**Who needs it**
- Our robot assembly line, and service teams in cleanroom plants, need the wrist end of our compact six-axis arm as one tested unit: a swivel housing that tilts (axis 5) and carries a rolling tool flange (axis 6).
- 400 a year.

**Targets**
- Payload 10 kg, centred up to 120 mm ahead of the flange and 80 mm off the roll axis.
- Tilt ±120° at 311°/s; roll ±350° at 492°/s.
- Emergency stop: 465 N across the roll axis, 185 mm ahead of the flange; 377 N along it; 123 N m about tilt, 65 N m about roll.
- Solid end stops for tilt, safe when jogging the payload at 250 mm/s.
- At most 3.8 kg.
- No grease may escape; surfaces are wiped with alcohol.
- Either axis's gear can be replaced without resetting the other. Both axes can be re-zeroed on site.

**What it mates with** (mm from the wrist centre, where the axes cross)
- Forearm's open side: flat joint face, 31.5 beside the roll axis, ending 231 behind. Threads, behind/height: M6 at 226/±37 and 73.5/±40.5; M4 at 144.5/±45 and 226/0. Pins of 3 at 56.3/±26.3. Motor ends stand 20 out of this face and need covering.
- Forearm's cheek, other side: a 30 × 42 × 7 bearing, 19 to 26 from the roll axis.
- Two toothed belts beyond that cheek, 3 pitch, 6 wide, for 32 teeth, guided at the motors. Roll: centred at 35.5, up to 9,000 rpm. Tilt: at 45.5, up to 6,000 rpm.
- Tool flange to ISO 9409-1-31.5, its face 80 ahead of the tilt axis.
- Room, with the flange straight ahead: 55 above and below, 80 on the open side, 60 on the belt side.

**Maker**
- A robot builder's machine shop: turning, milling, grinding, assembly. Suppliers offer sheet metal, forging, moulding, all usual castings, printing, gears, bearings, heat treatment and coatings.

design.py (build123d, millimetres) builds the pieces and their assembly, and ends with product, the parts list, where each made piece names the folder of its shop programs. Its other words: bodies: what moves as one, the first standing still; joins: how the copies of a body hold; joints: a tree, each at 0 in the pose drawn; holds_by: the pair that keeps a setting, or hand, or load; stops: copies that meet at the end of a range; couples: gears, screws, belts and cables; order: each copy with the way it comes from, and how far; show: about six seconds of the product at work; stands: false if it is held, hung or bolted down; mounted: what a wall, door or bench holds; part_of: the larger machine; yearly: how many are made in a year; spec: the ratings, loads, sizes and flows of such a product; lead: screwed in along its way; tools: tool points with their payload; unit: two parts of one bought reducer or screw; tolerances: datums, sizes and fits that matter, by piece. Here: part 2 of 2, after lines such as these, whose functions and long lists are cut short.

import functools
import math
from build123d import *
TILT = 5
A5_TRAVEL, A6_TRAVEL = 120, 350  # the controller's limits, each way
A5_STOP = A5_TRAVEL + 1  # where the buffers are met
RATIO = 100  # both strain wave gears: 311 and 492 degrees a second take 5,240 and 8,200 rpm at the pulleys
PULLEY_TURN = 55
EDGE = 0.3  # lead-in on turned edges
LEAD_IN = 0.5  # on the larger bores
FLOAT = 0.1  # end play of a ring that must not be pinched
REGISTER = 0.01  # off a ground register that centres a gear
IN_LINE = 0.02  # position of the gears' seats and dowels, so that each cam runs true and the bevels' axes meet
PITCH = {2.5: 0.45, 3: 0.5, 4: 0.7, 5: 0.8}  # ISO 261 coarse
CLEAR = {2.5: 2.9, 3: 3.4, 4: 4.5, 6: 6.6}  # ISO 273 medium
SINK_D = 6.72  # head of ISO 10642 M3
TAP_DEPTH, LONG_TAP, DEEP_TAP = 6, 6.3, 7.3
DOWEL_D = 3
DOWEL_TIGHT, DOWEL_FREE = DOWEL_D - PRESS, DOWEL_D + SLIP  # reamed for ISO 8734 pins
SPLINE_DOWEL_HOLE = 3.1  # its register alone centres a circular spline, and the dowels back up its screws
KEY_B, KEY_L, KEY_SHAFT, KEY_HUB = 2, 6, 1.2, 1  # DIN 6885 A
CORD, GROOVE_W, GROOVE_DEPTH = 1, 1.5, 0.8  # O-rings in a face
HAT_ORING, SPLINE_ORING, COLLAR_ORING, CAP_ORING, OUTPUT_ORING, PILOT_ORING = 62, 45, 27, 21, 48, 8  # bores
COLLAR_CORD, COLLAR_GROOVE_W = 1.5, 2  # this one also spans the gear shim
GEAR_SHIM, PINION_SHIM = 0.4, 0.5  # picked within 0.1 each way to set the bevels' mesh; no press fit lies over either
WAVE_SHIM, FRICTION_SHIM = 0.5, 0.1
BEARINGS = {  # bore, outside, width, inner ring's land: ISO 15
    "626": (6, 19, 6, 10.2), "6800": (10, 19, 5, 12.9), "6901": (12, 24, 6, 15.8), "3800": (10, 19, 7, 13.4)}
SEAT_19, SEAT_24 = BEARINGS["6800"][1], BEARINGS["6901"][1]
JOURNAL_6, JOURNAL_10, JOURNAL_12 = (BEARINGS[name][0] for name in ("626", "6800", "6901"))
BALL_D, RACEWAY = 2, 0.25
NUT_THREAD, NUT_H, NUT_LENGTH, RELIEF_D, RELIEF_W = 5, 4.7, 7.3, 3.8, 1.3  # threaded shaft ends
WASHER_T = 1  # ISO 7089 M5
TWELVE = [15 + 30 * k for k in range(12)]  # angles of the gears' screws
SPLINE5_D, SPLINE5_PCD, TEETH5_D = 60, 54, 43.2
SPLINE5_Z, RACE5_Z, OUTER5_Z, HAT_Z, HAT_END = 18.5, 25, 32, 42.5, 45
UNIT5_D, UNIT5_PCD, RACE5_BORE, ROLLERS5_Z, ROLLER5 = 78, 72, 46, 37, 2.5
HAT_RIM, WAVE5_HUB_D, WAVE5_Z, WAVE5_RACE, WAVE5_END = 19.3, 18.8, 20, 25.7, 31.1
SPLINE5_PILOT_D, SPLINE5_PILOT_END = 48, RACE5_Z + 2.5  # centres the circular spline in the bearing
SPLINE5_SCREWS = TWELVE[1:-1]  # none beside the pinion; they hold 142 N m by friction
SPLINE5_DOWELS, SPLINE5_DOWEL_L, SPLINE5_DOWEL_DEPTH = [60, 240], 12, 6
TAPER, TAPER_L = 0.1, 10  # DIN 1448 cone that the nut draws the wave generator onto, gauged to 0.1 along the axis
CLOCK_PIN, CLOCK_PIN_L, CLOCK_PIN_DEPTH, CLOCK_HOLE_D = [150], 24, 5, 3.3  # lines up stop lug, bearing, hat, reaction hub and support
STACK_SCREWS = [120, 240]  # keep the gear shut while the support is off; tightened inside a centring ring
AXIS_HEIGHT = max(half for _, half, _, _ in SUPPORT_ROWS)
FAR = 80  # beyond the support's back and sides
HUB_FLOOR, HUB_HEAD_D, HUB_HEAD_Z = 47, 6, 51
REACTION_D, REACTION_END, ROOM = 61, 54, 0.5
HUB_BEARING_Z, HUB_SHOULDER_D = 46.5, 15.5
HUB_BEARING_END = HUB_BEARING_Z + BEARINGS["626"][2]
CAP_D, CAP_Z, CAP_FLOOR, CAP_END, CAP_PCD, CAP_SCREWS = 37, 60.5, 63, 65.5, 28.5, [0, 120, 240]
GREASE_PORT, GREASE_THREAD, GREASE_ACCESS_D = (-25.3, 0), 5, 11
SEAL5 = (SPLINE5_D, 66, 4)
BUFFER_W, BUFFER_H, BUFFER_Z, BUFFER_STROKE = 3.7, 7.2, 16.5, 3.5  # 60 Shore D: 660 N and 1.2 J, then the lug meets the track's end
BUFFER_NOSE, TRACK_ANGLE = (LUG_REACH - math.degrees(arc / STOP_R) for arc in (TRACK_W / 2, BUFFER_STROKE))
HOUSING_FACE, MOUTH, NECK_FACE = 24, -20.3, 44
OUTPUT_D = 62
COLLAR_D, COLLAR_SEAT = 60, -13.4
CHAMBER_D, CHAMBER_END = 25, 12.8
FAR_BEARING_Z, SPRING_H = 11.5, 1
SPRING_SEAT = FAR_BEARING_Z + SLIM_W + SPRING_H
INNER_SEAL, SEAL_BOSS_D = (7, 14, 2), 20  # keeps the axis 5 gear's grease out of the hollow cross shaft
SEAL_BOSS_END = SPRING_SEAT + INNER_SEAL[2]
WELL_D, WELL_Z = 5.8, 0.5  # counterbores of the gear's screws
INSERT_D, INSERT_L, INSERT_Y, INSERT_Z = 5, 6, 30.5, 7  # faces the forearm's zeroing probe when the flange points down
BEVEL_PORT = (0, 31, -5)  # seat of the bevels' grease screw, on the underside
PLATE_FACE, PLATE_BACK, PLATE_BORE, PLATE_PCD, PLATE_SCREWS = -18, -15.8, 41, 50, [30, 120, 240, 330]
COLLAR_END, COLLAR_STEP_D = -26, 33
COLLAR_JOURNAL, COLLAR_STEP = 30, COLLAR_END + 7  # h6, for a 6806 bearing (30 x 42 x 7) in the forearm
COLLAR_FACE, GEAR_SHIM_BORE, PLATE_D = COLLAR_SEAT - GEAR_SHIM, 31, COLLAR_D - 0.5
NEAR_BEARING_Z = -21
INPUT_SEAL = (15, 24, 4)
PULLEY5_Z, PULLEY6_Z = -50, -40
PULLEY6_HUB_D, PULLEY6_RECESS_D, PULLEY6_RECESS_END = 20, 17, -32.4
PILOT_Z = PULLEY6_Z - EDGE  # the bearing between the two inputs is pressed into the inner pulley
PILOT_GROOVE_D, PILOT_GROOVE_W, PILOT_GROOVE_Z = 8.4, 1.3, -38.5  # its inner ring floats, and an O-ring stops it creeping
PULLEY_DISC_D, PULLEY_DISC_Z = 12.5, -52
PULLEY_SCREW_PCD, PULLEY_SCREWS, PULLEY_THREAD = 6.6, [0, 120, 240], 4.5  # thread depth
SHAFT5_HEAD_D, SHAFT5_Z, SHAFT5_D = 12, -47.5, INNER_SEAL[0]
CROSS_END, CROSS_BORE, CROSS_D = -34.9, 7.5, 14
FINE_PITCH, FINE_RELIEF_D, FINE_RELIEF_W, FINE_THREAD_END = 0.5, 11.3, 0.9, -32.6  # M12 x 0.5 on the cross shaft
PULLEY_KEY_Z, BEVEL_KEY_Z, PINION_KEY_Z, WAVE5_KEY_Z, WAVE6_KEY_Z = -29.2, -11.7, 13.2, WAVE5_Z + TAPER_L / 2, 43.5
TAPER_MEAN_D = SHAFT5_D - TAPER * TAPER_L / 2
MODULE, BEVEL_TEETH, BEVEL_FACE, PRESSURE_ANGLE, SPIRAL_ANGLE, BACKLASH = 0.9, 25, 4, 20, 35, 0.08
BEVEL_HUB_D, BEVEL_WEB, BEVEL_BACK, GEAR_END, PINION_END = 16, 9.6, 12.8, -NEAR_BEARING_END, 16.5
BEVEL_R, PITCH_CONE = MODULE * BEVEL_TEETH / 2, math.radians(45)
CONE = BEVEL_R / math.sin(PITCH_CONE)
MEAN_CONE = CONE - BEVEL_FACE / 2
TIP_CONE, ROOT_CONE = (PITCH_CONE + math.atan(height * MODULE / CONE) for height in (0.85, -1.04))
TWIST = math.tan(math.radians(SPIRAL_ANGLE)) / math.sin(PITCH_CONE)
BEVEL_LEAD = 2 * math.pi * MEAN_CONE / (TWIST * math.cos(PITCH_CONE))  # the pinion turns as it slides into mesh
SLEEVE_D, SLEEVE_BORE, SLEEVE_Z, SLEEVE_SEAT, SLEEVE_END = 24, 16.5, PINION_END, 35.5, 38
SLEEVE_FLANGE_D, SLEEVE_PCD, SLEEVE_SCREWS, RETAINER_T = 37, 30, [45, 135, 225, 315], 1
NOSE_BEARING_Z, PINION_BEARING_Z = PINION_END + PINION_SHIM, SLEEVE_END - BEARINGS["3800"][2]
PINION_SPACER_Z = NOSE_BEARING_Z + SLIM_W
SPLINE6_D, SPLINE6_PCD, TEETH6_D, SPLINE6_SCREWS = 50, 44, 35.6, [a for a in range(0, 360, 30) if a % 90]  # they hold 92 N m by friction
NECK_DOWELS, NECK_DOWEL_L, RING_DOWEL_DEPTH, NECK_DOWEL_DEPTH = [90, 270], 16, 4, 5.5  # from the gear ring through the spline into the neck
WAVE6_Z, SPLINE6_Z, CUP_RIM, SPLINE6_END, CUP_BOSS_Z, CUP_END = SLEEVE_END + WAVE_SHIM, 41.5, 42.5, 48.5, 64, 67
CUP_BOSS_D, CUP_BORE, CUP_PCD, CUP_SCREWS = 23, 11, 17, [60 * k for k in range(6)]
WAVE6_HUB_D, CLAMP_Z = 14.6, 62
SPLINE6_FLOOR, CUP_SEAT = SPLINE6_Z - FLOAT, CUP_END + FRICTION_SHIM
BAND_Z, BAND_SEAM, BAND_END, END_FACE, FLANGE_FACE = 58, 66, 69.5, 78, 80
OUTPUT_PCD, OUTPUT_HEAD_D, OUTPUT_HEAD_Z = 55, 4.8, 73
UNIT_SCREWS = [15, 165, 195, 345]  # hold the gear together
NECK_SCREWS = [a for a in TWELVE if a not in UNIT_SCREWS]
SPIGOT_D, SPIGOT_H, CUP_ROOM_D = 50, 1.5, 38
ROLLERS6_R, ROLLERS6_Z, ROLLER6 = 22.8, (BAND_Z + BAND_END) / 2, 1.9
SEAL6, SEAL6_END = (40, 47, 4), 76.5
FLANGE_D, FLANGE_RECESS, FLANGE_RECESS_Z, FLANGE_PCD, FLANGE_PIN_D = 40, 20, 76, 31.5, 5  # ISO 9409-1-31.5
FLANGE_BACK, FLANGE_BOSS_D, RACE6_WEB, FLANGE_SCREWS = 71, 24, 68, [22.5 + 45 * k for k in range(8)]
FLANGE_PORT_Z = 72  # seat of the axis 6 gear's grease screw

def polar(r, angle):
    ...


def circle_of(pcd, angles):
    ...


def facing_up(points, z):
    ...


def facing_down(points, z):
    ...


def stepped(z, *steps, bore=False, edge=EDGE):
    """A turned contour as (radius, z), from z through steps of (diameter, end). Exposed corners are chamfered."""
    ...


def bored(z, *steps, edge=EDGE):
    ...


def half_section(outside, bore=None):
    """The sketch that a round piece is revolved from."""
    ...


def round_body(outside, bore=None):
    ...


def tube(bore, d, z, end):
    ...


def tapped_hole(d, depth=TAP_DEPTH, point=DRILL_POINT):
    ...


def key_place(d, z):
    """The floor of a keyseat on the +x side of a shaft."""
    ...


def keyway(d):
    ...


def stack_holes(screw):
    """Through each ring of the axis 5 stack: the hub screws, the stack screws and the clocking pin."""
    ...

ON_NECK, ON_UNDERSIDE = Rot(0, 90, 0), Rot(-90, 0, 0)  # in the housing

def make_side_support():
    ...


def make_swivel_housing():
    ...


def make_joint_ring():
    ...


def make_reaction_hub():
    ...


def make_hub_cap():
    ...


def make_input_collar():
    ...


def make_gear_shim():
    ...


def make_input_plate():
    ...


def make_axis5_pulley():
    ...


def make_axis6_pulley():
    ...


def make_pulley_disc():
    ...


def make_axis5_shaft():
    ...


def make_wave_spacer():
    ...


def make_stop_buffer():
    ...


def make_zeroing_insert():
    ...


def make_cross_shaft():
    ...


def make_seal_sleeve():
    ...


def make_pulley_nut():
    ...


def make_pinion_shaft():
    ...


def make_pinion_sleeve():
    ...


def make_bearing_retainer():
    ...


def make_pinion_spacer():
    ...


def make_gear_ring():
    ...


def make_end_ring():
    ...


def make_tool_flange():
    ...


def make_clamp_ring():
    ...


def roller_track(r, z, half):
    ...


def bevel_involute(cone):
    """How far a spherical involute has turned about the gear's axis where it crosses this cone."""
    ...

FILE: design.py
def bevel_section(distance, hand):
    """A tooth gap, cut square to the pitch cone at this distance from the apex."""
    flank = []
    for k in range(5):
        cone = ROOT_CONE + 0.3 * k * (TIP_CONE - ROOT_CONE)
        half = (math.pi * MODULE + BACKLASH) / (4 * BEVEL_R) + bevel_involute(cone) - bevel_involute(PITCH_CONE)
        ray = Vector(*polar(math.sin(cone), math.degrees(half)), math.cos(cone)).rotate(Axis.Y, -math.degrees(PITCH_CONE))
        flank.append((distance * ray.X / ray.Z, distance * ray.Y / ray.Z))
    other = [(x, -y) for x, y in flank]
    place = Rot(0, 0, hand * math.degrees(TWIST * math.log(distance / MEAN_CONE))) * Rot(0, math.degrees(PITCH_CONE), 0) * Pos(0, 0, distance)
    with BuildSketch(Plane(place)) as sketch:
        with BuildLine():
            Spline(*flank)
            Line(flank[-1], other[-1])
            Spline(*other[::-1])
            Line(other[0], flank[0])
        make_face()
    return sketch.sketch


def make_spiral_bevel(hand, bore, end):
    """hand is 1 for right-hand teeth and -1 for left-hand ones."""
    toe, heel = (polar(distance / math.cos(TIP_CONE - PITCH_CONE), 90 - math.degrees(TIP_CONE)) for distance in (CONE - BEVEL_FACE, CONE))
    outside = [(sum(toe) - BEVEL_WEB, BEVEL_WEB), toe, heel, (sum(heel) - BEVEL_BACK, BEVEL_BACK), (BEVEL_HUB_D / 2, BEVEL_BACK),
               *stepped(BEVEL_BACK, (BEVEL_HUB_D, end))[2:]]
    with BuildPart() as gap:
        loft([bevel_section(MEAN_CONE + 0.3 * k * BEVEL_FACE, hand) for k in range(-2, 3)])
    with BuildPart() as gear:
        revolve(half_section(outside, bored(BEVEL_WEB, (bore, end))), Axis.Z)
        with PolarLocations(0, BEVEL_TEETH, 180 / BEVEL_TEETH):
            add(gap.part, mode=Mode.SUBTRACT)
        extrude(keyway(bore), FAR, mode=Mode.SUBTRACT)
    return gear.part


def make_circular_spline(teeth_d, pcd, angles, dowels, z, *steps):
    outside = stepped(z, *[(d - REGISTER, end) for d, end in steps])
    with BuildPart() as ring:
        revolve(half_section(outside, bored(z, (teeth_d + 0.1, steps[-1][1]))), Axis.Z)
        with Locations(*circle_of(pcd, angles)):
            Hole(3.5 / 2, FAR)
        with Locations(*circle_of(pcd, dowels)):
            Hole(SPLINE_DOWEL_HOLE / 2, FAR)
    return ring.part


def make_wave_generator(teeth_d, z, end, hub_d, hub_z, hub_end, tapered=False):
    """The cam floats on its hub by an Oldham coupling, of which only the seam is drawn"""
    ball, race = 0.07 * teeth_d, 0.82 * teeth_d
    with BuildPart() as plug:
        add(tube(JOURNAL_6, 0.95 * teeth_d, z, end))
        add([tube(race - 0.8 * ball, race + 0.8 * ball, (z + end) / 2, end), tube(hub_d, hub_d + ROOM, (z + end) / 2, end)], mode=Mode.SUBTRACT)
        with Locations((0, 0, (z + end) / 2)):
            with PolarLocations(race / 2, 23):
                Sphere(ball / 2)
        add(tube(JOURNAL_6, hub_d, hub_z, hub_end))
        if tapered:  # the cone ends in a relief, so that the hub can be drawn up
            relief = JOURNAL_6 + FLOAT
            add(round_body([(SHAFT5_D / 2, hub_z), (relief / 2, hub_z + (SHAFT5_D - relief) / TAPER), (relief / 2, hub_end)]), mode=Mode.SUBTRACT)
        extrude(keyway(TAPER_MEAN_D if tapered else JOURNAL_6), FAR, mode=Mode.SUBTRACT)
    return plug.part


def make_hat_flexspline():
    r, rim = TEETH5_D / 2 - 0.15, (UNIT5_D - REGISTER) / 2
    outside = [(r, HAT_RIM), (r, HAT_Z - 1), (r + 1, HAT_Z), (rim, HAT_Z), (rim, HAT_END - EDGE), (rim - EDGE, HAT_END)]
    inside = [(r - 0.7, HAT_RIM), (r - 0.7, HAT_Z - 0.7), (r + 0.7, HAT_Z + 0.6), (SPLINE5_D / 2, HAT_Z + 0.6), (SPLINE5_D / 2, HAT_END)]
    with BuildPart() as hat:
        revolve(half_section(outside, inside), Axis.Z)
        add(stack_holes(3.5), mode=Mode.SUBTRACT)
    return hat.part


def make_axis5_outer_ring():
    r = SPLINE5_D / 2 + 0.4
    with BuildPart() as ring:
        revolve(half_section(stepped(OUTER5_Z, (UNIT5_D - REGISTER, HAT_Z)), [(r, OUTER5_Z), *roller_track(r, ROLLERS5_Z, ROLLER5), (r, HAT_Z)]), Axis.Z)
        add(stack_holes(3.5), mode=Mode.SUBTRACT)
    return ring.part


def make_axis5_inner_ring():
    r, end = SPLINE5_D / 2, HAT_Z - 1
    outside = [(r - LEAD_IN, RACE5_Z), (r, RACE5_Z + 1), *roller_track(r, ROLLERS5_Z, ROLLER5), (r, end)]
    with BuildPart() as ring:
        revolve(half_section(outside, bored(RACE5_Z, (SPLINE5_PILOT_D, SPLINE5_PILOT_END + ROOM), (RACE5_BORE, end))), Axis.Z)
        with Locations(*facing_down(circle_of(SPLINE5_PCD, TWELVE), RACE5_Z)):
            add(tapped_hole(3, TAP_DEPTH + 1), mode=Mode.SUBTRACT)
    return ring.part


def make_cup_flexspline():
    r, boss = TEETH6_D / 2 - 0.15, CUP_BOSS_D / 2
    outside = [(r, CUP_RIM), (r, CUP_END - 1.7), (r - 1.5, CUP_END - 0.2), (boss, CUP_END - 0.2), (boss, CUP_END)]
    inside = [(r - 0.6, CUP_RIM), (r - 0.6, CUP_END - 2), (r - 1.9, CUP_END - 0.7), (boss, CUP_END - 0.7), (boss, CUP_BOSS_Z),
              (CUP_BORE / 2, CUP_BOSS_Z), (CUP_BORE / 2, CUP_END - EDGE), (CUP_BORE / 2 + EDGE, CUP_END)]
    with BuildPart() as cup:
        revolve(half_section(outside, inside), Axis.Z)
        with Locations(*circle_of(CUP_PCD, CUP_SCREWS)):
            Hole(3.5 / 2, FAR)
    return cup.part


def make_axis6_outer_ring():
    r, recess = ROLLERS6_R + 0.4, SPIGOT_H + GROOVE_DEPTH
    bore = bored(BAND_Z, (SPIGOT_D, BAND_Z + recess), (2 * r, BAND_END - recess), (SPIGOT_D, BAND_END))
    with BuildPart() as ring:
        revolve(half_section(stepped(BAND_Z, (OUTPUT_D - 0.8, BAND_SEAM), (OUTPUT_D, BAND_END)), [*bore[:5], *roller_track(r, ROLLERS6_Z, ROLLER6), *bore[5:]]), Axis.Z)
        with Locations(*circle_of(OUTPUT_PCD, TWELVE)):
            Hole(CLEAR[2.5] / 2, FAR)
    return ring.part


def make_axis6_inner_ring():
    z = BAND_Z + EDGE
    outside = [(ROLLERS6_R, z), *roller_track(ROLLERS6_R, ROLLERS6_Z, ROLLER6), (ROLLERS6_R, FLANGE_BACK)]
    with BuildPart() as ring:
        revolve(half_section(outside, bored(z, (CUP_ROOM_D + 0.6, RACE6_WEB), (FLANGE_BOSS_D, FLANGE_BACK))), Axis.Z)
        with Locations(*facing_down(circle_of(FLANGE_PCD, FLANGE_SCREWS), RACE6_WEB)):
            CounterSinkHole(CLEAR[3] / 2, SINK_D / 2, counter_sink_angle=90)
    return ring.part


def make_bearing_outer(name):
    _, d, width, land = BEARINGS[name]
    with BuildPart() as ring:
        revolve(half_section(stepped(0, (d, width)), bored(0, (land + 0.4, width), edge=0)), Axis.Z)
        with Locations((0, 0, width / 2)):
            Torus((land + BALL_D) / 2 - RACEWAY, BALL_D / 2)  # the row of balls
    return ring.part


def make_bearing_inner(name):
    bore, _, width, land = BEARINGS[name]
    with BuildPart() as ring:
        revolve(half_section(stepped(0, (land, width), edge=0), bored(0, (bore, width))), Axis.Z)
        with Locations((0, 0, width / 2)):
            Torus((land + BALL_D) / 2 - RACEWAY, BALL_D / 2 + 0.05, mode=Mode.SUBTRACT)
    return ring.part


# ---- Bought seals and fasteners
def make_shaft_seal(shaft, d, width):
    """Air side on z = 0, the lip toward the grease."""
    r, room = shaft / 2, (d - shaft) / 2
    shape = [(0.25, 0), (0.93, 0), (1, 0.1), (1, 0.9), (0.93, 1), (0.74, 1), (0.72, 0.28), (0.42, 0.28), (0.36, 0.5),
             (0.48, 0.58), (0.48, 0.78), (0.3, 0.95), (0.23, 0.95), (0, 0.74), (0, 0.68), (0.23, 0.28)]
    with BuildPart() as seal:
        with BuildSketch(Plane.XZ):
            Polygon(*[(r + a * room, b * width) for a, b in shape], align=None)
        revolve(axis=Axis.Z)
    return seal.part


def make_oring(bore, cord=CORD):
    with BuildPart() as ring:
        Torus((bore + cord) / 2, cord / 2)
    return ring.part


def make_dowel(length):
    return round_body(stepped(0, (DOWEL_D, length)))


def make_wave_washer(d=18.6, bore=15.3, thick=0.25):
    wave = (SPRING_H - thick) / 2  # drawn as fitted; it stands 1.6 high when free
    rims = [Edge.make_spline([(*polar(r, a), wave + wave * math.cos(math.radians(3 * a))) for a in range(0, 360, 10)], periodic=True) for r in (bore / 2, d / 2)]
    with BuildPart() as washer:
        extrude(Face.make_surface_from_curves(*rims), amount=thick, dir=(0, 0, 1))
    return washer.part


def make_key():
    with BuildPart() as key:
        with BuildSketch():
            SlotOverall(KEY_L, KEY_B)
        extrude(amount=KEY_B)
        chamfer(key.edges().filter_by(Plane.XY), 0.2)
    return key.part


def make_washer(bore, d, thick):
    with BuildPart() as washer:
        Cylinder(d / 2, thick, align=(Align.CENTER, Align.CENTER, Align.MIN))
        Hole(bore / 2)
    return washer.part


def make_friction_shim():
    with BuildPart() as shim:
        add(tube(CUP_BORE + 0.2, CUP_BOSS_D, CUP_END, CUP_SEAT))
        with Locations(*circle_of(CUP_PCD, CUP_SCREWS)):
            Hole(3.5 / 2, FAR)
    return shim.part


def hexagon(across, z):
    with BuildSketch(Plane.XY.offset(z)) as sketch:
        RegularPolygon(across / 2, 6, major_radius=False)
    return sketch.sketch


def make_screw(d, length, head, socket, socket_depth):
    with BuildPart() as screw:
        revolve(half_section([(0.38 * d, -length), (d / 2, 0.12 * d - length), *head]), Axis.Z)
        extrude(hexagon(socket, head[-1][1]), -socket_depth, mode=Mode.SUBTRACT)
    return screw.part


def make_cap_screw(d, length):
    r, socket = {2.5: (2.25, 2), 3: (2.75, 2.5)}[d]
    return make_screw(d, length, [(d / 2, 0), (r, 0), (r, 0.9 * d), (0.9 * r, d)], socket, 0.55 * d)


def make_countersunk_screw(length):
    return make_screw(3, length, [(3 / 2, (3 - SINK_D) / 2), (SINK_D / 2, 0)], 2, 1.3)


def make_button_screw(d, length):
    head = [(0.5, 0), (0.95, 0), (0.95, 0.08), (0.86, 0.22), (0.38, 0.55)]
    return make_screw(d, length, [(r * d, z * d) for r, z in head], {3: 2, 5: 3}[d], 0.33 * d)


def make_nut():
    with BuildPart() as nut:
        extrude(hexagon(8, 0), NUT_H)
        revolve(half_section(stepped(0, (9.2, NUT_H), edge=0.5)), Axis.Z, mode=Mode.INTERSECT)
        Hole(NUT_THREAD / 2)
    return nut.part


if __name__ == "__main__":
    FIXED = Pos(0, 0, AXIS_HEIGHT) * Rot(-90, 0, 0)
    SWIVEL = FIXED * Rot(0, 0, TILT)
    INPUT5 = FIXED * Rot(0, 0, PULLEY_TURN)
    NECK = SWIVEL * ON_NECK
    PINION = NECK * Rot(0, 0, 180 / BEVEL_TEETH)
    FLIP = Rot(180, 0, 0)
    SQUEEZED = GROOVE_DEPTH / 2  # an O-ring's middle, under the face that it seals

    outer_6800, inner_6800 = make_bearing_outer("6800"), make_bearing_inner("6800")
    key, nut, washer, buffer = make_key(), make_nut(), make_washer(5.3, 10, WASHER_T), make_stop_buffer()
    m3x10, m3x12, m3x25, m3x30 = (make_cap_screw(3, length) for length in (10, 12, 25, 30))
    m25x8, m25x20, m25x35 = (make_cap_screw(2.5, length) for length in (8, 20, 35))
    sunk8, sunk10 = make_countersunk_screw(8), make_countersunk_screw(10)
    button10, grease_screw = make_button_screw(3, 10), make_button_screw(GREASE_THREAD, 6)
    output_oring, spline_dowel, neck_dowel = make_oring(OUTPUT_ORING), make_dowel(SPLINE5_DOWEL_L), make_dowel(NECK_DOWEL_L)

    assembly = Compound(children=[
        FIXED * make_side_support(),  # Side support-1
        FIXED * make_joint_ring(),  # Joint ring-1
        FIXED * Pos(*polar(UNIT5_PCD / 2, *CLOCK_PIN), OUTER5_Z - CLOCK_PIN_DEPTH) * make_dowel(CLOCK_PIN_L),  # Clocking pin-1
        FIXED * Pos(0, 0, OUTER5_Z - SEAL5[2]) * make_shaft_seal(*SEAL5),  # A5 shaft seal-1
        FIXED * make_axis5_outer_ring(),  # A5 crossed roller bearing outer ring-1
        FIXED * make_hat_flexspline(),  # A5 flexspline-1
        FIXED * make_reaction_hub(),  # Reaction hub-1
        FIXED * Pos(0, 0, HAT_END + SQUEEZED) * make_oring(HAT_ORING),  # Hub O ring-1
        *[FIXED * place * m25x20 for place in facing_up(circle_of(UNIT5_PCD, STACK_SCREWS), HUB_FLOOR)],  # Stack screw, thread lock
        *[FIXED * place * m3x25 for place in facing_up(circle_of(UNIT5_PCD, TWELVE), HUB_HEAD_Z)],  # Hub screw, thread lock
        FIXED * Pos(0, 0, HUB_BEARING_Z) * make_bearing_outer("626"),  # Hub bearing outer ring-1
        FIXED * make_hub_cap(),  # Hub cap-1
        FIXED * Pos(0, 0, CAP_Z - SQUEEZED) * make_oring(CAP_ORING),  # Cap O ring-1
        *[FIXED * place * sunk10 for place in facing_up(circle_of(CAP_PCD, CAP_SCREWS), CAP_END)],  # Cap screw, thread lock
        FIXED * Pos(*GREASE_PORT, REACTION_END) * washer,  # Sealing washer-1
        FIXED * Pos(*GREASE_PORT, REACTION_END + WASHER_T) * grease_screw,  # Grease port screw, thread lock-1

        SWIVEL * make_swivel_housing(),  # Swivel housing-1
        SWIVEL * make_circular_spline(TEETH5_D, SPLINE5_PCD, TWELVE, SPLINE5_DOWELS, SPLINE5_Z, (SPLINE5_D, RACE5_Z), (SPLINE5_PILOT_D, SPLINE5_PILOT_END)),  # A5 circular spline-1
        SWIVEL * make_axis5_inner_ring(),  # A5 crossed roller bearing inner ring-1
        SWIVEL * Pos(0, 0, SPLINE5_Z - SQUEEZED) * make_oring(SPLINE_ORING),  # Spline O ring-1
        *[SWIVEL * place * m3x30 for place in facing_down(circle_of(SPLINE5_PCD, SPLINE5_SCREWS), WELL_Z)],  # A5 spline screw, thread lock
        *[SWIVEL * place * spline_dowel for place in facing_up(circle_of(SPLINE5_PCD, SPLINE5_DOWELS), SPLINE5_Z - SPLINE5_DOWEL_DEPTH)],  # A5 spline dowel
        *[SWIVEL * Pos(0, 0, BUFFER_Z + BUFFER_H / 2) * side * Rot(0, 0, BUFFER_NOSE) * buffer for side in (Rot(), FLIP)],  # Stop buffer
        SWIVEL * Pos(0, INSERT_Y, INSERT_Z) * ON_UNDERSIDE * make_zeroing_insert(),  # Zeroing insert-1
        SWIVEL * Pos(*BEVEL_PORT) * ON_UNDERSIDE * washer,  # Sealing washer-2
        SWIVEL * Pos(*BEVEL_PORT) * ON_UNDERSIDE * Pos(0, 0, WASHER_T) * grease_screw,  # Grease port screw, thread lock-2
        SWIVEL * Pos(0, 0, SPRING_SEAT) * make_shaft_seal(*INNER_SEAL),  # Inner shaft seal-1
        SWIVEL * Pos(0, 0, SPRING_SEAT - SPRING_H) * make_wave_washer(),  # Wave washer-1
        SWIVEL * Pos(0, 0, FAR_BEARING_Z) * outer_6800,  # Bearing 6800 outer ring-1
        SWIVEL * Pos(0, 0, NEAR_BEARING_Z) * make_bearing_outer("6901"),  # Collar bearing outer ring-1
        SWIVEL * make_input_collar(),  # Input collar-1
        SWIVEL * Pos(0, 0, COLLAR_FACE) * make_gear_shim(),  # Gear shim-1
        SWIVEL * Pos(0, 0, COLLAR_SEAT - SQUEEZED - GEAR_SHIM / 2) * make_oring(COLLAR_ORING, COLLAR_CORD),  # Collar O ring-1
        SWIVEL * Pos(0, 0, COLLAR_END) * make_shaft_seal(*INPUT_SEAL),  # Input shaft seal-1
        SWIVEL * make_input_plate(),  # Input plate-1
        *[SWIVEL * place * sunk10 for place in facing_down(circle_of(PLATE_PCD, PLATE_SCREWS), PLATE_FACE)],  # Plate screw, thread lock
        NECK * make_pinion_sleeve(),  # Pinion sleeve-1
        NECK * Pos(0, 0, NOSE_BEARING_Z) * outer_6800,  # Bearing 6800 outer ring-2
        NECK * Pos(0, 0, PINION_BEARING_Z) * make_bearing_outer("3800"),  # Pinion bearing outer ring-1
        NECK * Pos(0, 0, SLEEVE_END) * make_bearing_retainer(),  # Bearing retainer-1
        *[NECK * place * button10 for place in facing_up(circle_of(SLEEVE_PCD, SLEEVE_SCREWS), SLEEVE_END + RETAINER_T)],  # Sleeve screw, thread lock
        NECK * make_circular_spline(TEETH6_D, SPLINE6_PCD, SPLINE6_SCREWS, NECK_DOWELS, SPLINE6_Z, (SPLINE6_D, SPLINE6_END)),  # A6 circular spline-1
        *[NECK * place * m3x12 for place in facing_down(circle_of(SPLINE6_PCD, SPLINE6_SCREWS), SPLINE6_Z)],  # A6 spline screw, thread lock
        *[NECK * place * neck_dowel for place in facing_down(circle_of(SPLINE6_PCD, NECK_DOWELS), SPLINE6_END + RING_DOWEL_DEPTH)],  # Neck dowel
        NECK * make_gear_ring(),  # Gear housing ring-1
        NECK * make_axis6_outer_ring(),  # A6 crossed roller bearing outer ring-1
        *[NECK * Pos(0, 0, z) * output_oring for z in (BAND_Z + SPIGOT_H + SQUEEZED, BAND_END - SPIGOT_H - SQUEEZED)],  # Output O ring
        NECK * make_end_ring(),  # End ring-1
        NECK * Pos(0, 0, SEAL6_END) * FLIP * make_shaft_seal(*SEAL6),  # A6 shaft seal-1
        *[NECK * place * m25x20 for place in facing_up(circle_of(OUTPUT_PCD, UNIT_SCREWS), OUTPUT_HEAD_Z)],  # End ring screw, thread lock
        *[NECK * place * m25x35 for place in facing_up(circle_of(OUTPUT_PCD, NECK_SCREWS), OUTPUT_HEAD_Z)],  # Neck screw, thread lock

        INPUT5 * make_axis5_shaft(),  # A5 input shaft-1
        INPUT5 * make_axis5_pulley(),  # A5 pulley-1
        INPUT5 * make_pulley_disc(),  # Pulley clamp disc-1
        *[INPUT5 * place * m25x8 for place in facing_down(circle_of(PULLEY_SCREW_PCD, PULLEY_SCREWS), PULLEY_DISC_Z)],  # Pulley screw, thread lock
        INPUT5 * Pos(0, 0, PILOT_Z) * inner_6800,  # Bearing 6800 inner ring-3
        INPUT5 * Pos(0, 0, PILOT_GROOVE_Z + PILOT_GROOVE_W / 2) * make_oring(PILOT_ORING),  # Pilot O ring-1
        INPUT5 * key_place(TAPER_MEAN_D, WAVE5_KEY_Z) * key,  # Parallel key-1
        INPUT5 * make_wave_generator(TEETH5_D, WAVE5_Z, WAVE5_RACE, WAVE5_HUB_D, WAVE5_Z, WAVE5_END, tapered=True),  # A5 wave generator-1
        INPUT5 * make_wave_spacer(),  # A5 spacer-1
        INPUT5 * Pos(0, 0, HUB_BEARING_Z) * make_bearing_inner("626"),  # Hub bearing inner ring-1
        INPUT5 * Pos(0, 0, HUB_BEARING_END) * washer,  # Shaft washer-1
        INPUT5 * Pos(0, 0, HUB_BEARING_END + WASHER_T) * nut,  # Shaft nut, thread lock-1

        SWIVEL * make_cross_shaft(),  # Cross shaft-1
        SWIVEL * Pos(0, 0, FAR_BEARING_Z) * inner_6800,  # Bearing 6800 inner ring-1
        SWIVEL * FLIP * make_spiral_bevel(-1, JOURNAL_12, GEAR_END),  # Bevel gear-1
        SWIVEL * key_place(JOURNAL_12, BEVEL_KEY_Z) * key,  # Parallel key-2
        SWIVEL * Pos(0, 0, NEAR_BEARING_Z) * make_bearing_inner("6901"),  # Collar bearing inner ring-1
        SWIVEL * make_seal_sleeve(),  # Seal sleeve-1
        SWIVEL * key_place(JOURNAL_12, PULLEY_KEY_Z) * key,  # Parallel key-3
        SWIVEL * make_axis6_pulley(),  # A6 pulley-1
        SWIVEL * make_pulley_nut(),  # Pulley nut, thread lock-1
        SWIVEL * Pos(0, 0, PILOT_Z) * outer_6800,  # Bearing 6800 outer ring-3

        PINION * make_pinion_shaft(),  # Bevel pinion shaft-1
        PINION * make_spiral_bevel(1, JOURNAL_10, PINION_END),  # Bevel pinion-1
        PINION * key_place(JOURNAL_10, PINION_KEY_Z) * key,  # Parallel key-5
        PINION * Pos(0, 0, PINION_END) * make_washer(JOURNAL_10 + 0.2, 13, PINION_SHIM),  # Pinion shim-1
        PINION * Pos(0, 0, NOSE_BEARING_Z) * inner_6800,  # Bearing 6800 inner ring-2
        PINION * make_pinion_spacer(),  # Pinion spacer-1
        PINION * Pos(0, 0, PINION_BEARING_Z) * make_bearing_inner("3800"),  # Pinion bearing inner ring-1
        PINION * Pos(0, 0, SLEEVE_END) * make_washer(JOURNAL_6 + 0.1, 12, WAVE_SHIM),  # Wave generator shim-1
        PINION * key_place(JOURNAL_6, WAVE6_KEY_Z) * key,  # Parallel key-4
        PINION * make_wave_generator(TEETH6_D, CUP_RIM + EDGE, SPLINE6_END, WAVE6_HUB_D, WAVE6_Z, SPLINE6_END),  # A6 wave generator-1
        PINION * Pos(0, 0, SPLINE6_END) * washer,  # Shaft washer-2
        PINION * Pos(0, 0, SPLINE6_END + WASHER_T) * nut,  # Shaft nut, thread lock-2

        NECK * make_tool_flange(),  # Tool flange-1
        NECK * Pos(0, 0, FLANGE_PORT_Z) * washer,  # Sealing washer-3
        NECK * Pos(0, 0, FLANGE_PORT_Z + WASHER_T) * grease_screw,  # Grease port screw, thread lock-3
        NECK * make_axis6_inner_ring(),  # A6 crossed roller bearing inner ring-1
        *[NECK * place * sunk8 for place in facing_down(circle_of(FLANGE_PCD, FLANGE_SCREWS), RACE6_WEB)],  # Flange screw, thread lock
        NECK * make_friction_shim(),  # Friction shim-1
        NECK * make_cup_flexspline(),  # A6 flexspline-1
        NECK * make_clamp_ring(),  # Clamp ring-1
        *[NECK * place * m3x10 for place in facing_down(circle_of(CUP_PCD, CUP_SCREWS), CLAMP_Z)],  # Cup screw, thread lock
    ])


# ---- The product
def made(folder, material, finish, **more):
    return {"folder": folder, "material": material, "finish": finish, **more}


def bought(name, material, finish, grams, **more):
    return {"bought": name, "material": material, "finish": finish, "grams": grams, **more}


def dowel(length):
    return bought(f"hardened dowel pin {DOWEL_D} m6 x {length}, steel, ISO 8734", "hardened steel, 60 HRC", "ground steel", round(0.055 * length, 2))


def fine_thread(male, end):
    return [{"male": male, "d": JOURNAL_12, "pitch": FINE_PITCH, "from": [0, 0, CROSS_END], "to": [0, 0, end]}]


def fit(d, z, size, **more):
    return {"at": [0, 0, z], "d": d, "size": size, **more}


def dowel_places(d, pcd, angles, z, turn=Rot()):
    return [{"at": list((turn * place).position), "d": d, "position": IN_LINE} for place in facing_up(circle_of(pcd, angles), z)]


def screws(name, angles):
    return [f"{name} screw, thread lock-{k + 1}" for k in range(len(angles))]


def rings(name, copy=1):
    return [f"{name} outer ring-{copy}", f"{name} inner ring-{copy}"]


def put(copies, way, travel):
    return {"put": [copies] if isinstance(copies, str) else copies, "from": way, "travel": travel}


def across(angle):
    """A direction square to axis 5, so many degrees below the forearm's line."""
    x, z = polar(1, -angle)
    return [x, 0, z]


def times(way, length):
    return [v * length for v in way]


CENTRE = [0, 0, AXIS_HEIGHT]
HUB_SIDE, BELT_SIDE = [0, 1, 0], [0, -1, 0]
FORWARD, BACKWARD = across(TILT), across(TILT + 180)
PINION_KEY_SIDE = list(Vector(BELT_SIDE).rotate(Axis((0, 0, 0), FORWARD), 180 / BEVEL_TEETH))
TOOL_POINT = [c + FLANGE_FACE * v for c, v in zip(CENTRE, FORWARD)]
LOAD_POINT = [c + 185 * v for c, v in zip(TOOL_POINT, FORWARD)]  # 465 N here tilt the flange with the 86 N m of an emergency stop

# Gear sets, roller bearings, friction shim and the axis 5 seal are made to order by their suppliers: the ratings are those of
# the stock sizes, but flanges, hubs, pilots and holes are this wrist's own
# As SHG-17-100: 70 N m repeated and 143 N m for a moment, against 123 N m in an emergency stop
GEAR5 = f"strain wave reducer, high-torque hat component set 17, {RATIO} to 1, 31 N m, Oldham hub, taper bore 7 with keyway"
# As CSG-14-100: 36 N m repeated and 70 N m for a moment, against 65 N m in an emergency stop
GEAR6 = f"strain wave reducer, high-torque cup component set 14, {RATIO} to 1, 10 N m, Oldham hub, bore 6 with keyway"
MITRE = f"spiral mitre gear of a lapped pair, module {MODULE}, {BEVEL_TEETH} teeth, case hardened"
ROLLERS5 = "bolted crossed roller bearing 46 x 78 x 17.5, for hat gear sets, static 16.3 kN"
ROLLERS6 = "bolted crossed roller bearing 24 x 62 x 13, for cup gear sets, static 7.5 kN"
DOUBLE_ROW = "double-row angular contact ball bearing 3800, 10 x 19 x 7"

product = {
    "name": "Industrial robot wrist: swivel housing assembly, axes 5 and 6",
    "yearly": 400,
    "part_of": "six-axis robot's forearm, which holds the motors, brakes, resolvers, belts and cables",
    "stands": False,
    "mounted": ["Side support-1"],
    "pieces": {
        # Both castings are heat treated to T6
        "Side support": made("side_support", "aluminium A356", "#e4e6e5 paint", inside="cast aluminium"),
        "Swivel housing": made("swivel_housing", "aluminium A356", "#e4e6e5 paint"),
        "Joint ring": made("joint_ring", "steel C45", "blackened steel"),
        "Reaction hub": made("reaction_hub", "steel C45", "blackened steel"),
        "Hub cap": made("hub_cap", "stainless steel 303", "stainless steel"),
        "Input collar": made("input_collar", "alloy steel 42CrMo4", "blackened steel"),
        "Input plate": made("input_plate", "steel C45", "#6c6c6e phosphated steel"),
        "A5 pulley": made("a5_pulley", "free-cutting steel 11SMnPb30", "nickel"),
        "A6 pulley": made("a6_pulley", "free-cutting steel 11SMnPb30", "nickel"),
        "Pulley clamp disc": made("pulley_clamp_disc", "steel C45", "blackened steel"),
        "A5 input shaft": made("a5_input_shaft", "alloy steel 42CrMo4", "ground steel"),
        "A5 spacer": made("a5_spacer", "free-cutting steel 11SMnPb30", "bright steel"),
        "Stop buffer": made("stop_buffer", "TPU", "#c9a24a plastic"),
        "Zeroing insert": made("zeroing_insert", "stainless steel 303", "stainless steel"),
        "Cross shaft": made("cross_shaft", "alloy steel 42CrMo4", "ground steel", threads=fine_thread(True, FINE_THREAD_END)),
        "Seal sleeve": made("seal_sleeve", "bearing steel 100Cr6", "ground steel"),
        "Pulley nut, thread lock": made("pulley_nut", "steel C45", "blackened steel", threads=fine_thread(False, PULLEY6_RECESS_END)),
        "Gear shim": made("gear_shim", "stainless spring steel 301", "stainless steel"),
        "Bevel pinion shaft": made("bevel_pinion_shaft", "alloy steel 42CrMo4", "ground steel"),
        "Bearing retainer": made("bearing_retainer", "stainless spring steel 301", "stainless steel"),
        "Pinion sleeve": made("pinion_sleeve", "steel C45", "bright steel"),
        "Pinion spacer": made("pinion_spacer", "free-cutting steel 11SMnPb30", "bright steel"),
        "Gear housing ring": made("gear_housing_ring", "stainless steel 303", "#b3aa9c stainless steel"),
        "End ring": made("end_ring", "stainless steel 303", "stainless steel"),
        "Tool flange": made("tool_flange", "stainless steel 303", "stainless steel"),
        "Clamp ring": made("clamp_ring", "steel C45", "bright steel"),

        "A5 circular spline": bought(GEAR5, "cast iron", "grey steel", 65),
        "A5 flexspline": bought(GEAR5, "alloy steel", "bright steel", 58),
        "A5 wave generator": bought(GEAR5, "bearing steel", "bright steel", 60),
        "A6 circular spline": bought(GEAR6, "cast iron", "grey steel", 45),
        "A6 flexspline": bought(GEAR6, "alloy steel", "bright steel", 18),
        "A6 wave generator": bought(GEAR6, "bearing steel", "bright steel", 37),
        "Bevel gear": bought(f"{MITRE}, left hand, bore 12 H6 with keyway", "hardened steel, 60 HRC", "grey steel", 8),
        "Bevel pinion": bought(f"{MITRE}, right hand, bore 10 H6 with keyway", "hardened steel, 60 HRC", "grey steel", 11),
        "A5 crossed roller bearing outer ring": bought(ROLLERS5, "bearing steel", "ground steel", 140),
        "A5 crossed roller bearing inner ring": bought(ROLLERS5, "bearing steel", "ground steel", 152, threads=[
            {"male": False, "d": 3, "pitch": PITCH[3], "from": [x, y, RACE5_Z], "to": [x, y, RACE5_Z + TAP_DEPTH + 1]} for x, y in circle_of(SPLINE5_PCD, TWELVE)]),
        "A6 crossed roller bearing outer ring": bought(ROLLERS6, "bearing steel", "blackened steel", 95),
        "A6 crossed roller bearing inner ring": bought(ROLLERS6, "bearing steel", "ground steel", 65),
        # Each ball bearing is one sealed (2RS) unit, greased for life, and listed as its two rings
        "Hub bearing outer ring": {"bought": "BEARING 626"},
        "Hub bearing inner ring": {"bought": "BEARING 626"},
        "Collar bearing outer ring": {"bought": "BEARING 6901"},
        "Collar bearing inner ring": {"bought": "BEARING 6901"},
        "Bearing 6800 outer ring": {"bought": "BEARING 6800"},
        "Bearing 6800 inner ring": {"bought": "BEARING 6800"},
        "Pinion bearing outer ring": bought(DOUBLE_ROW, "bearing steel", "ground steel", 5),
        "Pinion bearing inner ring": bought(DOUBLE_ROW, "bearing steel", "ground steel", 3),
        "A5 shaft seal": bought("rotary shaft seal 60 x 66 x 4, nbr", "rubber NBR", "black rubber", 3),
        "A6 shaft seal": bought("rotary shaft seal 40 x 47 x 4, nbr", "rubber NBR", "black rubber", 2),
        "Input shaft seal": bought("rotary shaft seal 15 x 24 x 4, fkm", "rubber FKM", "#5e3434 rubber", 2),
        "Inner shaft seal": bought("rotary shaft seal 7 x 14 x 2, nbr", "rubber NBR", "black rubber", 0.5),
        "Output O ring": {"bought": f"ORING {OUTPUT_ORING}x{CORD}"},
        "Hub O ring": {"bought": f"ORING {HAT_ORING}x{CORD}"},
        "Cap O ring": {"bought": f"ORING {CAP_ORING}x{CORD}"},
        "Spline O ring": {"bought": f"ORING {SPLINE_ORING}x{CORD}"},
        "Collar O ring": {"bought": f"ORING {COLLAR_ORING}x{COLLAR_CORD}"},
        "Pilot O ring": {"bought": f"ORING {PILOT_ORING}x{CORD}"},
        "Wave washer": bought("wave spring washer for bearing 626, 18.6 x 15.3 x 0.25, 25 N", "spring steel", "bright steel", 0.172, flexible=True),
        "Clocking pin": dowel(CLOCK_PIN_L),
        "A5 spline dowel": dowel(SPLINE5_DOWEL_L),
        "Neck dowel": dowel(NECK_DOWEL_L),
        "Parallel key": bought("parallel key DIN6885 A 2 x 2 x 6, steel C45", "steel C45", "bright steel", 0.17),
        "Pinion shim": bought("shim ring 10 x 13 x 0.5, steel", "steel", "steel", 0.2),
        "Wave generator shim": bought("shim ring 6 x 12 x 0.5, steel, DIN 988", "steel", "steel", 0.33),
        "Friction shim": bought("diamond-coated friction shim for cup set 14, 11 x 23 x 0.1", "steel", "grey steel", 0.2),
        "Shaft washer": {"bought": "ISO7089 M5"},
        "Shaft nut, thread lock": {"bought": "ISO4032 M5"},
        "Sealing washer": {"bought": "NYLON M5"},
        "Grease port screw, thread lock": {"bought": "ISO7380 M5x6", "finish": "stainless steel"},
        "Hub screw, thread lock": {"bought": "ISO4762 M3x25 12.9"},
        "Stack screw, thread lock": {"bought": "ISO4762 M2.5x20 12.9"},
        "Cap screw, thread lock": {"bought": "ISO10642 M3x10", "finish": "stainless steel"},
        "Plate screw, thread lock": {"bought": "ISO10642 M3x10", "finish": "stainless steel"},
        "A5 spline screw, thread lock": {"bought": "ISO4762 M3x30 12.9", "finish": "blackened steel"},
        "A6 spline screw, thread lock": {"bought": "ISO4762 M3x12 12.9", "finish": "blackened steel"},
        "Cup screw, thread lock": {"bought": "ISO4762 M3x10 12.9", "finish": "blackened steel"},
        "Sleeve screw, thread lock": {"bought": "ISO7380 M3x10", "finish": "blackened steel"},
        "Flange screw, thread lock": {"bought": "ISO10642 M3x8", "finish": "blackened steel"},
        "End ring screw, thread lock": {"bought": "ISO4762 M2.5x20 12.9"},
        "Neck screw, thread lock": {"bought": "ISO4762 M2.5x35 12.9"},
        "Pulley screw, thread lock": {"bought": "ISO4762 M2.5x8", "finish": "blackened steel"},
    },
    "bodies": {
        "support": ["Side support-1"],
        "swivel": ["Swivel housing-1", "A5 circular spline-1", "A5 crossed roller bearing inner ring-1", "Spline O ring-1", "Stop buffer-1", "Stop buffer-2",
                   "Zeroing insert-1", "Wave washer-1", "Bearing 6800 outer ring-1", "Collar bearing outer ring-1", "Input collar-1", "Collar O ring-1",
                   "Input shaft seal-1", "Input plate-1", "Pinion sleeve-1", "Pinion bearing outer ring-1", "Bearing 6800 outer ring-2", "A6 circular spline-1",
                   "Gear housing ring-1", "A6 crossed roller bearing outer ring-1", "End ring-1", "A6 shaft seal-1", *screws("A5 spline", SPLINE5_SCREWS),
                   *screws("Plate", PLATE_SCREWS), *screws("Sleeve", SLEEVE_SCREWS), *screws("A6 spline", SPLINE6_SCREWS), *screws("End ring", UNIT_SCREWS),
                   *screws("Neck", NECK_SCREWS), "Inner shaft seal-1", "Output O ring-1", "Output O ring-2", "Gear shim-1", "Bearing retainer-1",
                   "A5 spline dowel-1", "A5 spline dowel-2", "Neck dowel-1", "Neck dowel-2", "Sealing washer-2", "Grease port screw, thread lock-2"],
        "A5 drive shaft": ["A5 input shaft-1", "A5 pulley-1", "Pulley clamp disc-1", *screws("Pulley", PULLEY_SCREWS), "Bearing 6800 inner ring-3", "Parallel key-1",
                           "A5 wave generator-1", "A5 spacer-1", "Hub bearing inner ring-1", "Shaft washer-1", "Shaft nut, thread lock-1", "Pilot O ring-1"],
        "cross shaft": ["Cross shaft-1", "Bearing 6800 inner ring-1", "Bevel gear-1", "Parallel key-2", "Collar bearing inner ring-1", "Seal sleeve-1",
                        "Parallel key-3", "A6 pulley-1", "Pulley nut, thread lock-1", "Bearing 6800 outer ring-3"],
        "pinion": ["Bevel pinion shaft-1", "Pinion shim-1", "Pinion bearing inner ring-1", "Pinion spacer-1", "Bearing 6800 inner ring-2", "Wave generator shim-1",
                   "Parallel key-4", "A6 wave generator-1", "Shaft washer-2", "Shaft nut, thread lock-2", "Bevel pinion-1", "Parallel key-5"],
        "flange": ["Tool flange-1", "A6 crossed roller bearing inner ring-1", *screws("Flange", FLANGE_SCREWS), "Friction shim-1", "A6 flexspline-1", "Clamp ring-1",
                   *screws("Cup", CUP_SCREWS), "Sealing washer-3", "Grease port screw, thread lock-3"],
    },
    "joins": [[a, b, "press"] for a, b in (  # the shaft seals' rubber rims are drawn at their fitted size
        ("A5 shaft seal-1", "Joint ring-1"), ("A6 shaft seal-1", "End ring-1"), ("Input shaft seal-1", "Input collar-1"), ("Inner shaft seal-1", "Swivel housing-1"),
        ("Stop buffer-1", "Swivel housing-1"), ("Stop buffer-2", "Swivel housing-1"), ("Zeroing insert-1", "Swivel housing-1"),
        ("Collar bearing outer ring-1", "Input collar-1"), ("Pinion bearing outer ring-1", "Pinion sleeve-1"), ("Bearing 6800 outer ring-3", "A6 pulley-1"),
        ("Bearing 6800 inner ring-1", "Cross shaft-1"), ("Seal sleeve-1", "Cross shaft-1"), ("Clocking pin-1", "Joint ring-1"),
        ("A5 spline dowel-1", "Swivel housing-1"), ("A5 spline dowel-2", "Swivel housing-1"), ("Neck dowel-1", "Gear housing ring-1"), ("Neck dowel-2", "Gear housing ring-1"))],
    "joints": [
        # The gear's back-driving friction holds only the bare wrist; a payload is held by the host's motor and brake
        {"name": "A5", "type": "hinge", "on": "support", "moves": "swivel", "at": CENTRE, "axis": HUB_SIDE, "range": [-A5_STOP - TILT, A5_STOP - TILT],
         "holds_by": ["A5 flexspline-1", "A5 circular spline-1"]},
        # The flange has no stop and can turn without end: this range is the controller's
        {"name": "A6", "type": "hinge", "on": "swivel", "moves": "flange", "at": TOOL_POINT, "axis": FORWARD, "range": [-A6_TRAVEL, A6_TRAVEL]},
        {"name": "A5 input", "type": "hinge", "on": "support", "moves": "A5 drive shaft", "at": CENTRE, "axis": HUB_SIDE},
        {"name": "A6 pinion", "type": "hinge", "on": "swivel", "moves": "pinion", "at": CENTRE, "axis": FORWARD},
        # Measured against the swivel: while its belt stands, a tilt of axis 5 turns the flange by 1/100 of it, which the controller takes out
        {"name": "A6 input", "type": "hinge", "on": "swivel", "moves": "cross shaft", "at": CENTRE, "axis": BELT_SIDE},
    ],
    "stops": [
        {"joint": "A5", "at": A5_STOP - TILT, "between": ["Stop buffer-1", "Joint ring-1"]},
        {"joint": "A5", "at": -A5_STOP - TILT, "between": ["Stop buffer-2", "Joint ring-1"]},
    ],
    "couples": [
        {"follows": "A5 input", "drive": "A5", "ratio": RATIO + 1, "between": ["A5 wave generator-1", "A5 circular spline-1"], "unit": True},
        {"follows": "A6 pinion", "drive": "A6", "ratio": -RATIO, "between": ["A6 wave generator-1", "A6 flexspline-1"], "unit": True},
        {"follows": "A6 input", "drive": "A6 pinion", "ratio": -1, "between": ["Bevel gear-1", "Bevel pinion-1"]},
    ],
    "tools": [{"on": "Tool flange-1", "at": TOOL_POINT, "payload_kg": 10}],
    "order": [  # sealant goes on before each face closes, and grease into each gear before it is shut in
        {"put": ["Swivel housing-1"]},
        put("Zeroing insert-1", across(TILT + 90), 15),
        put(["Stop buffer-1", "Stop buffer-2", "Inner shaft seal-1", "Spline O ring-1", "A5 spline dowel-1", "A5 spline dowel-2"], HUB_SIDE, 20),

        {"group": "joint ring", "steps": [{"put": ["Joint ring-1"]}, put(["A5 shaft seal-1", "Clocking pin-1"], HUB_SIDE, 15)]},
        put("A5 circular spline-1", HUB_SIDE, 20),
        put("@joint ring", HUB_SIDE, 25),
        put(rings("A5 crossed roller bearing"), HUB_SIDE, 35),
        put(screws("A5 spline", SPLINE5_SCREWS), BELT_SIDE, 65),

        {"group": "collar", "steps": [
            {"put": ["Input collar-1"]},
            put(rings("Collar bearing"), HUB_SIDE, 15),
            put("Input shaft seal-1", BELT_SIDE, 15),
            put("Collar O ring-1", HUB_SIDE, 10)]},
        {"group": "cross shaft", "steps": [
            {"put": ["Cross shaft-1"]},
            put("Parallel key-2", FORWARD, 10),
            put("Bevel gear-1", BELT_SIDE, 30),
            put("@collar", BELT_SIDE, 30),
            put("Seal sleeve-1", BELT_SIDE, 20),
            put("Parallel key-3", FORWARD, 30),
            put("A6 pulley-1", BELT_SIDE, 20),
            put("Pulley nut, thread lock-1", BELT_SIDE, 15),
            put(rings("Bearing 6800", 3), BELT_SIDE, 15),
            put(rings("Bearing 6800", 1), HUB_SIDE, 15)]},
        put(["Wave washer-1", "Gear shim-1"], BELT_SIDE, 55),
        put("@cross shaft", BELT_SIDE, 55),
        put("Input plate-1", BELT_SIDE, 30),
        put(screws("Plate", PLATE_SCREWS), BELT_SIDE, 35),

        {"group": "pinion sleeve", "steps": [{"put": ["Pinion sleeve-1"]}, put(rings("Pinion bearing"), FORWARD, 15)]},
        {"group": "pinion cartridge", "steps": [
            {"put": ["Bevel pinion shaft-1"]},
            put("Parallel key-5", PINION_KEY_SIDE, 10),
            put("Bevel pinion-1", FORWARD, 55),
            put("Pinion shim-1", FORWARD, 45),
            put(rings("Bearing 6800", 2), FORWARD, 45),
            put("Pinion spacer-1", FORWARD, 45),
            put("@pinion sleeve", FORWARD, 45),
            put("Wave generator shim-1", FORWARD, 20),
            put("Parallel key-4", PINION_KEY_SIDE, 25)]},
        {**put("@pinion cartridge", FORWARD, 45), "lead": BEVEL_LEAD, "at": CENTRE},
        put("Bearing retainer-1", FORWARD, 25),
        put(screws("Sleeve", SLEEVE_SCREWS), FORWARD, 30),
        put("A6 wave generator-1", FORWARD, 25),
        put("Shaft washer-2", FORWARD, 15),
        put("Shaft nut, thread lock-2", FORWARD, 15),

        {"group": "end ring", "steps": [{"put": ["End ring-1"]}, put("A6 shaft seal-1", BACKWARD, 15)]},
        {"group": "gear ring", "steps": [{"put": ["Gear housing ring-1"]}, put(["Neck dowel-1", "Neck dowel-2"], BACKWARD, 15)]},
        {"group": "A6 gear", "steps": [
            {"put": ["Tool flange-1"]},
            put(rings("A6 crossed roller bearing"), BACKWARD, 20),
            put(screws("Flange", FLANGE_SCREWS), BACKWARD, 25),
            put("Friction shim-1", BACKWARD, 15),
            put("A6 flexspline-1", BACKWARD, 20),
            put("Clamp ring-1", BACKWARD, 30),
            put(screws("Cup", CUP_SCREWS), BACKWARD, 35),
            put("Output O ring-1", BACKWARD, 25),
            put("@gear ring", BACKWARD, 25),
            put("A6 circular spline-1", BACKWARD, 20),
            put(screws("A6 spline", SPLINE6_SCREWS), BACKWARD, 20),
            put("Output O ring-2", FORWARD, 20),
            put("@end ring", FORWARD, 20),
            put(screws("End ring", UNIT_SCREWS), FORWARD, 30)]},
        put("@A6 gear", FORWARD, 25),
        put(screws("Neck", NECK_SCREWS), FORWARD, 45),
        put("Sealing washer-3", FORWARD, 15),
        put("Grease port screw, thread lock-3", FORWARD, 20),
        put("Sealing washer-2", across(TILT + 90), 15),
        put("Grease port screw, thread lock-2", across(TILT + 90), 20),

        {"group": "A5 input", "steps": [
            {"put": ["A5 input shaft-1"]},
            put("Pilot O ring-1", HUB_SIDE, 105),
            put("A5 pulley-1", BELT_SIDE, 15),
            put("Pulley clamp disc-1", BELT_SIDE, 10),
            put(screws("Pulley", PULLEY_SCREWS), BELT_SIDE, 15)]},
        put("@A5 input", BELT_SIDE, 105),
        {"put": ["Parallel key-1"], "path": [times(across(PULLEY_TURN), 5), times(HUB_SIDE, 40)]},
        # The oval cam enters the hat by its open, toothed end, and the two go into the circular spline together
        {"group": "hat", "steps": [{"put": ["A5 flexspline-1"]}, put("A5 wave generator-1", BELT_SIDE, 20)]},
        put("@hat", HUB_SIDE, 45),
        put("A5 spacer-1", HUB_SIDE, 35),
        {"group": "reaction hub", "steps": [{"put": ["Reaction hub-1"]}, put("Hub O ring-1", BELT_SIDE, 10)]},
        put("@reaction hub", HUB_SIDE, 25),
        put(screws("Stack", STACK_SCREWS), HUB_SIDE, 40),
        put("Side support-1", HUB_SIDE, 40),
        put(screws("Hub", TWELVE), HUB_SIDE, 45),
        put(rings("Hub bearing"), HUB_SIDE, 25),
        put("Shaft washer-1", HUB_SIDE, 20),
        put("Shaft nut, thread lock-1", HUB_SIDE, 20),
        put("Cap O ring-1", HUB_SIDE, 15),
        put("Hub cap-1", HUB_SIDE, 20),
        put(screws("Cap", CAP_SCREWS), HUB_SIDE, 20),
        put("Sealing washer-1", HUB_SIDE, 15),
        put("Grease port screw, thread lock-1", HUB_SIDE, 20),
    ],
    "show": [
        {"move": {"A5": 85}, "seconds": 1.2},
        {"move": {"A6": 180}, "seconds": 1},
        {"move": {"A5": -95, "A6": -180}, "seconds": 2.4},
        {"move": {"A5": 0, "A6": 0}, "seconds": 1.4},
    ],
    "tolerances": {
        "Side support": {"general": "ISO 2768-mK", "features": [fit(UNIT5_D, HAT_Z, "H6")]},
        "Swivel housing": {"general": "ISO 2768-mK", "datums": [[-SEAL_BOSS_D, 0, SPLINE5_Z], [-SPLINE5_D / 2, 0, SEAL_BOSS_END + 2]], "features": [
            fit(SPLINE5_D, SEAL_BOSS_END + 2, "H6"), fit(COLLAR_D, PLATE_BACK, "H6", position=IN_LINE), fit(SEAT_19, CHAMBER_END + 2, "H7", position=IN_LINE),
            *[{"at": [x, 0, 0], "d": d, "size": "H6", "position": IN_LINE} for d, x in ((SLEEVE_D, PINION_BEARING_Z), (SPLINE6_D, CUP_RIM))],
            *dowel_places(DOWEL_TIGHT, SPLINE5_PCD, SPLINE5_DOWELS, SPLINE5_Z - 2), *dowel_places(DOWEL_FREE, SPLINE6_PCD, NECK_DOWELS, SPLINE6_FLOOR - 2, ON_NECK)]},
        "Gear housing ring": {"general": "ISO 2768-mK", "datums": [[SPLINE6_PCD / 2, 0, SPLINE6_END], [SPLINE6_D / 2, 0, NECK_FACE + 2]], "features": [
            fit(SPLINE6_D, NECK_FACE + 2, "H6"), *dowel_places(DOWEL_TIGHT, SPLINE6_PCD, NECK_DOWELS, SPLINE6_END + 2)]},
        "Reaction hub": {"general": "ISO 2768-mK", "features": [fit(UNIT5_D - REGISTER, HAT_END + 1, "js5"), fit(SEAT_19, HUB_BEARING_END, "H6")]},
        "Input collar": {"general": "ISO 2768-mK", "features": [fit(COLLAR_D - REGISTER, PLATE_BACK + 1, "js5"), fit(COLLAR_JOURNAL, NEAR_BEARING_Z, "h6")]},
        "Pinion sleeve": {"general": "ISO 2768-mK", "features": [fit(SLEEVE_D - REGISTER, PINION_BEARING_Z, "js5"), fit(SEAT_19, PINION_SPACER_Z, "H6")]},
        "Cross shaft": {"general": "ISO 2768-mK", "features": [fit(JOURNAL_12, NEAR_BEARING_Z, "js5")]},
        "Bevel pinion shaft": {"general": "ISO 2768-mK", "features": [fit(JOURNAL_10, PINION_SPACER_Z, "h5")]},
        "A5 input shaft": {"general": "ISO 2768-mK", "features": [fit(JOURNAL_10 - REGISTER, PULLEY6_Z, "js5")]},
    },
    "spec": {
        "grams": 3380,
        "mates": [["Tool flange-1", "PCD 31.5"]],
        "loads": [{"on": "Tool flange-1", "newtons": 377, "way": FORWARD, "at": TOOL_POINT},
                  {"on": "Tool flange-1", "newtons": 465, "way": across(TILT + 90), "at": LOAD_POINT},
                  {"joint": "A5", "newton_metres": 123}, {"joint": "A6", "newton_metres": 65}],  # an emergency stop: the 465 N act 265 from axis 5
    },
}
